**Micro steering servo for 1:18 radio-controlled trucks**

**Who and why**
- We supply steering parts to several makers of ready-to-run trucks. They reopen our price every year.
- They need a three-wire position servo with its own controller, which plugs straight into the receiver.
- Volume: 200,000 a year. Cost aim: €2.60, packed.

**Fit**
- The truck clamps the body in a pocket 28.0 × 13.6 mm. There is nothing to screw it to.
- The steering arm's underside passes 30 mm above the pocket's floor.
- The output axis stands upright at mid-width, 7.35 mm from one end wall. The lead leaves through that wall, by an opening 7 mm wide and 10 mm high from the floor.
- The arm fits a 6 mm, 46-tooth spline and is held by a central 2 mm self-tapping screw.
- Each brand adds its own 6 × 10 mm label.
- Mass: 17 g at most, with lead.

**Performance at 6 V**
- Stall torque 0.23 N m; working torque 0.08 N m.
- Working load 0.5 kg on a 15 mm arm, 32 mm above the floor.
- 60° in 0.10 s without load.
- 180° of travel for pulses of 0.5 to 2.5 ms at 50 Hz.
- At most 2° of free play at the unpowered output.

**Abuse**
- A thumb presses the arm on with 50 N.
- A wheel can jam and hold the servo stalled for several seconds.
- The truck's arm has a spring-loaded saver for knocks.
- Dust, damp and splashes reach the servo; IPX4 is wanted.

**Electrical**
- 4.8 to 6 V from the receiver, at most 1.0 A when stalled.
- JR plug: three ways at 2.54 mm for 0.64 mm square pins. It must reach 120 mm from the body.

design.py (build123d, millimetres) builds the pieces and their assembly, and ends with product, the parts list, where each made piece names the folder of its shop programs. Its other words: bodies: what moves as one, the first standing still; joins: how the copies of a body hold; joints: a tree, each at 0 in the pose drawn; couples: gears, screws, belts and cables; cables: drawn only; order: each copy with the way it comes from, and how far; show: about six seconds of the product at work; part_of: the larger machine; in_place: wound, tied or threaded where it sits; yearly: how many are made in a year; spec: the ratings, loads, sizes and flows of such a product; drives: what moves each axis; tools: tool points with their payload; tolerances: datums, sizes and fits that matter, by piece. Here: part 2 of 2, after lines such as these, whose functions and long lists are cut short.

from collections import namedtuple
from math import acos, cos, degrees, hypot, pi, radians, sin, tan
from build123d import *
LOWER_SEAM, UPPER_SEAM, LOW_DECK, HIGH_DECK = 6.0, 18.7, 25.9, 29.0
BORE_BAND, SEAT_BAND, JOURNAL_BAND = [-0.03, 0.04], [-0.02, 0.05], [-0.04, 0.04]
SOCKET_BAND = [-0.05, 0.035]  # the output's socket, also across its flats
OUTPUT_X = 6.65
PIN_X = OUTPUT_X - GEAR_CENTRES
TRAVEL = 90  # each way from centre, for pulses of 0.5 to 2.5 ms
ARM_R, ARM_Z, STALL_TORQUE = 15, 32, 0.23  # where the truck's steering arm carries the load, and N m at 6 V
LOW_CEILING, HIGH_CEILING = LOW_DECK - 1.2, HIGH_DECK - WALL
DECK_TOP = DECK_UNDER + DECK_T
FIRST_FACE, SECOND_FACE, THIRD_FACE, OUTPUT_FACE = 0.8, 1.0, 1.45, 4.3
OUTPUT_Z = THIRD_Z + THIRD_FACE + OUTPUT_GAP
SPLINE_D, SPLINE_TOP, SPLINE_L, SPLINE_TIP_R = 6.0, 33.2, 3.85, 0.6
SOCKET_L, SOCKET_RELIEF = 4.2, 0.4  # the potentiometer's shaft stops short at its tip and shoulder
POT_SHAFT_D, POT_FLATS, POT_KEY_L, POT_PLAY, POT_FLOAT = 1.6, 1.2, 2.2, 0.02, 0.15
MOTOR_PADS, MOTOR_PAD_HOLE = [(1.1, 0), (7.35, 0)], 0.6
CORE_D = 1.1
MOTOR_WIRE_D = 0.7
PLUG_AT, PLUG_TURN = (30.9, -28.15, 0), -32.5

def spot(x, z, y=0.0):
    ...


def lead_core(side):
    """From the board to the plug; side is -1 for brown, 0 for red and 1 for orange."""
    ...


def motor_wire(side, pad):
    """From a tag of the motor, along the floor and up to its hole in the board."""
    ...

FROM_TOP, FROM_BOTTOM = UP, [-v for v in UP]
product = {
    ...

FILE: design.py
    # Supply: 4.8 to 6 V from the receiver, 0.14 A running and 0.9 A stalled, by the red and brown cores to J1.2 and J1.1.
    # Logic: 4.2 to 5.4 V, 5 mA, through diode D1, for controller U1 and the potentiometer.
    # Command: a pulse of 3 to 6 V by the orange core to J1.3, through Q5 to U1. There is no brake, fuse or stop button.
    # Motor: H-bridge Q1 to Q4, by two 30 AWG wires from M1. Potentiometer: its legs stand in the board at RV1, the wiper on U1's converter.
    # U1 is to shut the bridge when pulses cease, to ease off after 3 s against a jam and to store the centre; its firmware is left out
    "cables": [
        *[{"d": CORE_D, "finish": f"{colour} plastic", "through": lead_core(side)} for side, colour in ((-1, "#6b3324"), (0, "#e8351f"), (1, "#f5a400"))],
        *[{"d": MOTOR_WIRE_D, "finish": f"{colour} plastic", "through": motor_wire(side, pad)} for side, colour, pad in zip((1, -1), ("red", "black"), MOTOR_PADS)],
    ],
    # Lead and motor wires are soldered when the board goes in, and the contacts are crimped before they are latched; cables take no step
    "order": [
        {"put": ["Middle case-1"]},
        {"put": ["Gear pin-1"], "from": FROM_TOP, "travel": 5},
        {"group": "motor", "steps": [{"put": ["Motor can-1", "Motor rotor-1"]}, {"put": ["Motor pinion-1"], "from": FROM_TOP, "travel": 4}]},
        {"put": ["@motor"], "from": FROM_BOTTOM, "travel": 18},
        {"put": ["Potentiometer body-1", "Potentiometer shaft-1"], "from": FROM_BOTTOM, "travel": 24},
        {"put": ["First gear-1"], "from": FROM_TOP, "travel": 12},
        {"put": ["Second gear-1"], "from": FROM_TOP, "travel": 12},
        {"put": ["Third gear-1"], "from": FROM_TOP, "travel": 10},
        {"put": ["Output gear-1"], "from": FROM_TOP, "travel": 8},  # an anvil backs the rear end of the potentiometer's shaft
        {"put": ["Gear cover-1"], "from": FROM_TOP, "travel": 17},
        {"put": ["Control board-1"], "from": FROM_BOTTOM, "travel": 12},
        {"put": ["Bottom cover-1"], "from": FROM_BOTTOM, "travel": 9},
        {"put": [f"Case screw-{k}" for k in (1, 2, 3, 4)], "from": FROM_BOTTOM, "travel": 25},
        {"put": ["Lead seal-1"], "in_place": "poured"},
        {"put": ["Plug housing-1"], "from": [0, 0, 1], "travel": 15},
        {"put": [f"Plug contact-{k}" for k in (1, 2, 3)], "from": list(Vector(0, 1, 0).rotate(Axis.Z, PLUG_TURN)), "travel": 14},
    ],
    "tolerances": {
        "Middle case": {"features": [{"at": [x, 0, DECK_TOP], "size": SEAT_BAND} for x in (PIN_X, OUTPUT_X)]},
        "Gear cover": {"features": [{"at": [PIN_X, 0, HIGH_CEILING], "size": SEAT_BAND}, {"at": [OUTPUT_X, 0, HIGH_DECK], "size": JOURNAL_BAND}]},
        "First gear": {"features": [{"at": [0, 0, FIRST_FACE], "size": BORE_BAND}]},
        "Second gear": {"features": [{"at": [0, 0, SECOND_FACE], "size": BORE_BAND}]},
        "Output gear": {"features": [{"at": [0, 0, (SOCKET_L - POT_KEY_L) / 2], "size": SOCKET_BAND},
                                     {"at": [SPLINE_D / 2, 0, HIGH_DECK - OUTPUT_Z], "size": JOURNAL_BAND}]},
    },
    "show": [{"move": {"output": angle}, "seconds": seconds} for angle, seconds in ((TRAVEL, 1.2), (-TRAVEL, 2.0), (35, 1.3), (-35, 0.9), (0, 0.6))],
    "spec": {"grams": 16, "volts": 6,
             "work": [{"drive": "rotor", "by": "motor", "out": "output", "travel": 2 * TRAVEL, "newtons": 1000 * STALL_TORQUE, "rated": 2}],
             # Stall, the steering link's pull at stall, and a thumb that pushes the arm on
             "loads": [{"joint": "output", "newton_metres": STALL_TORQUE},
                       {"on": "Output gear-1", "newtons": round(1000 * STALL_TORQUE / ARM_R), "way": [0, 0, -1], "at": spot(OUTPUT_X, ARM_Z)},
                       {"on": "Output gear-1", "newtons": 50, "way": FROM_BOTTOM, "at": spot(OUTPUT_X, SPLINE_TOP)}]},
}
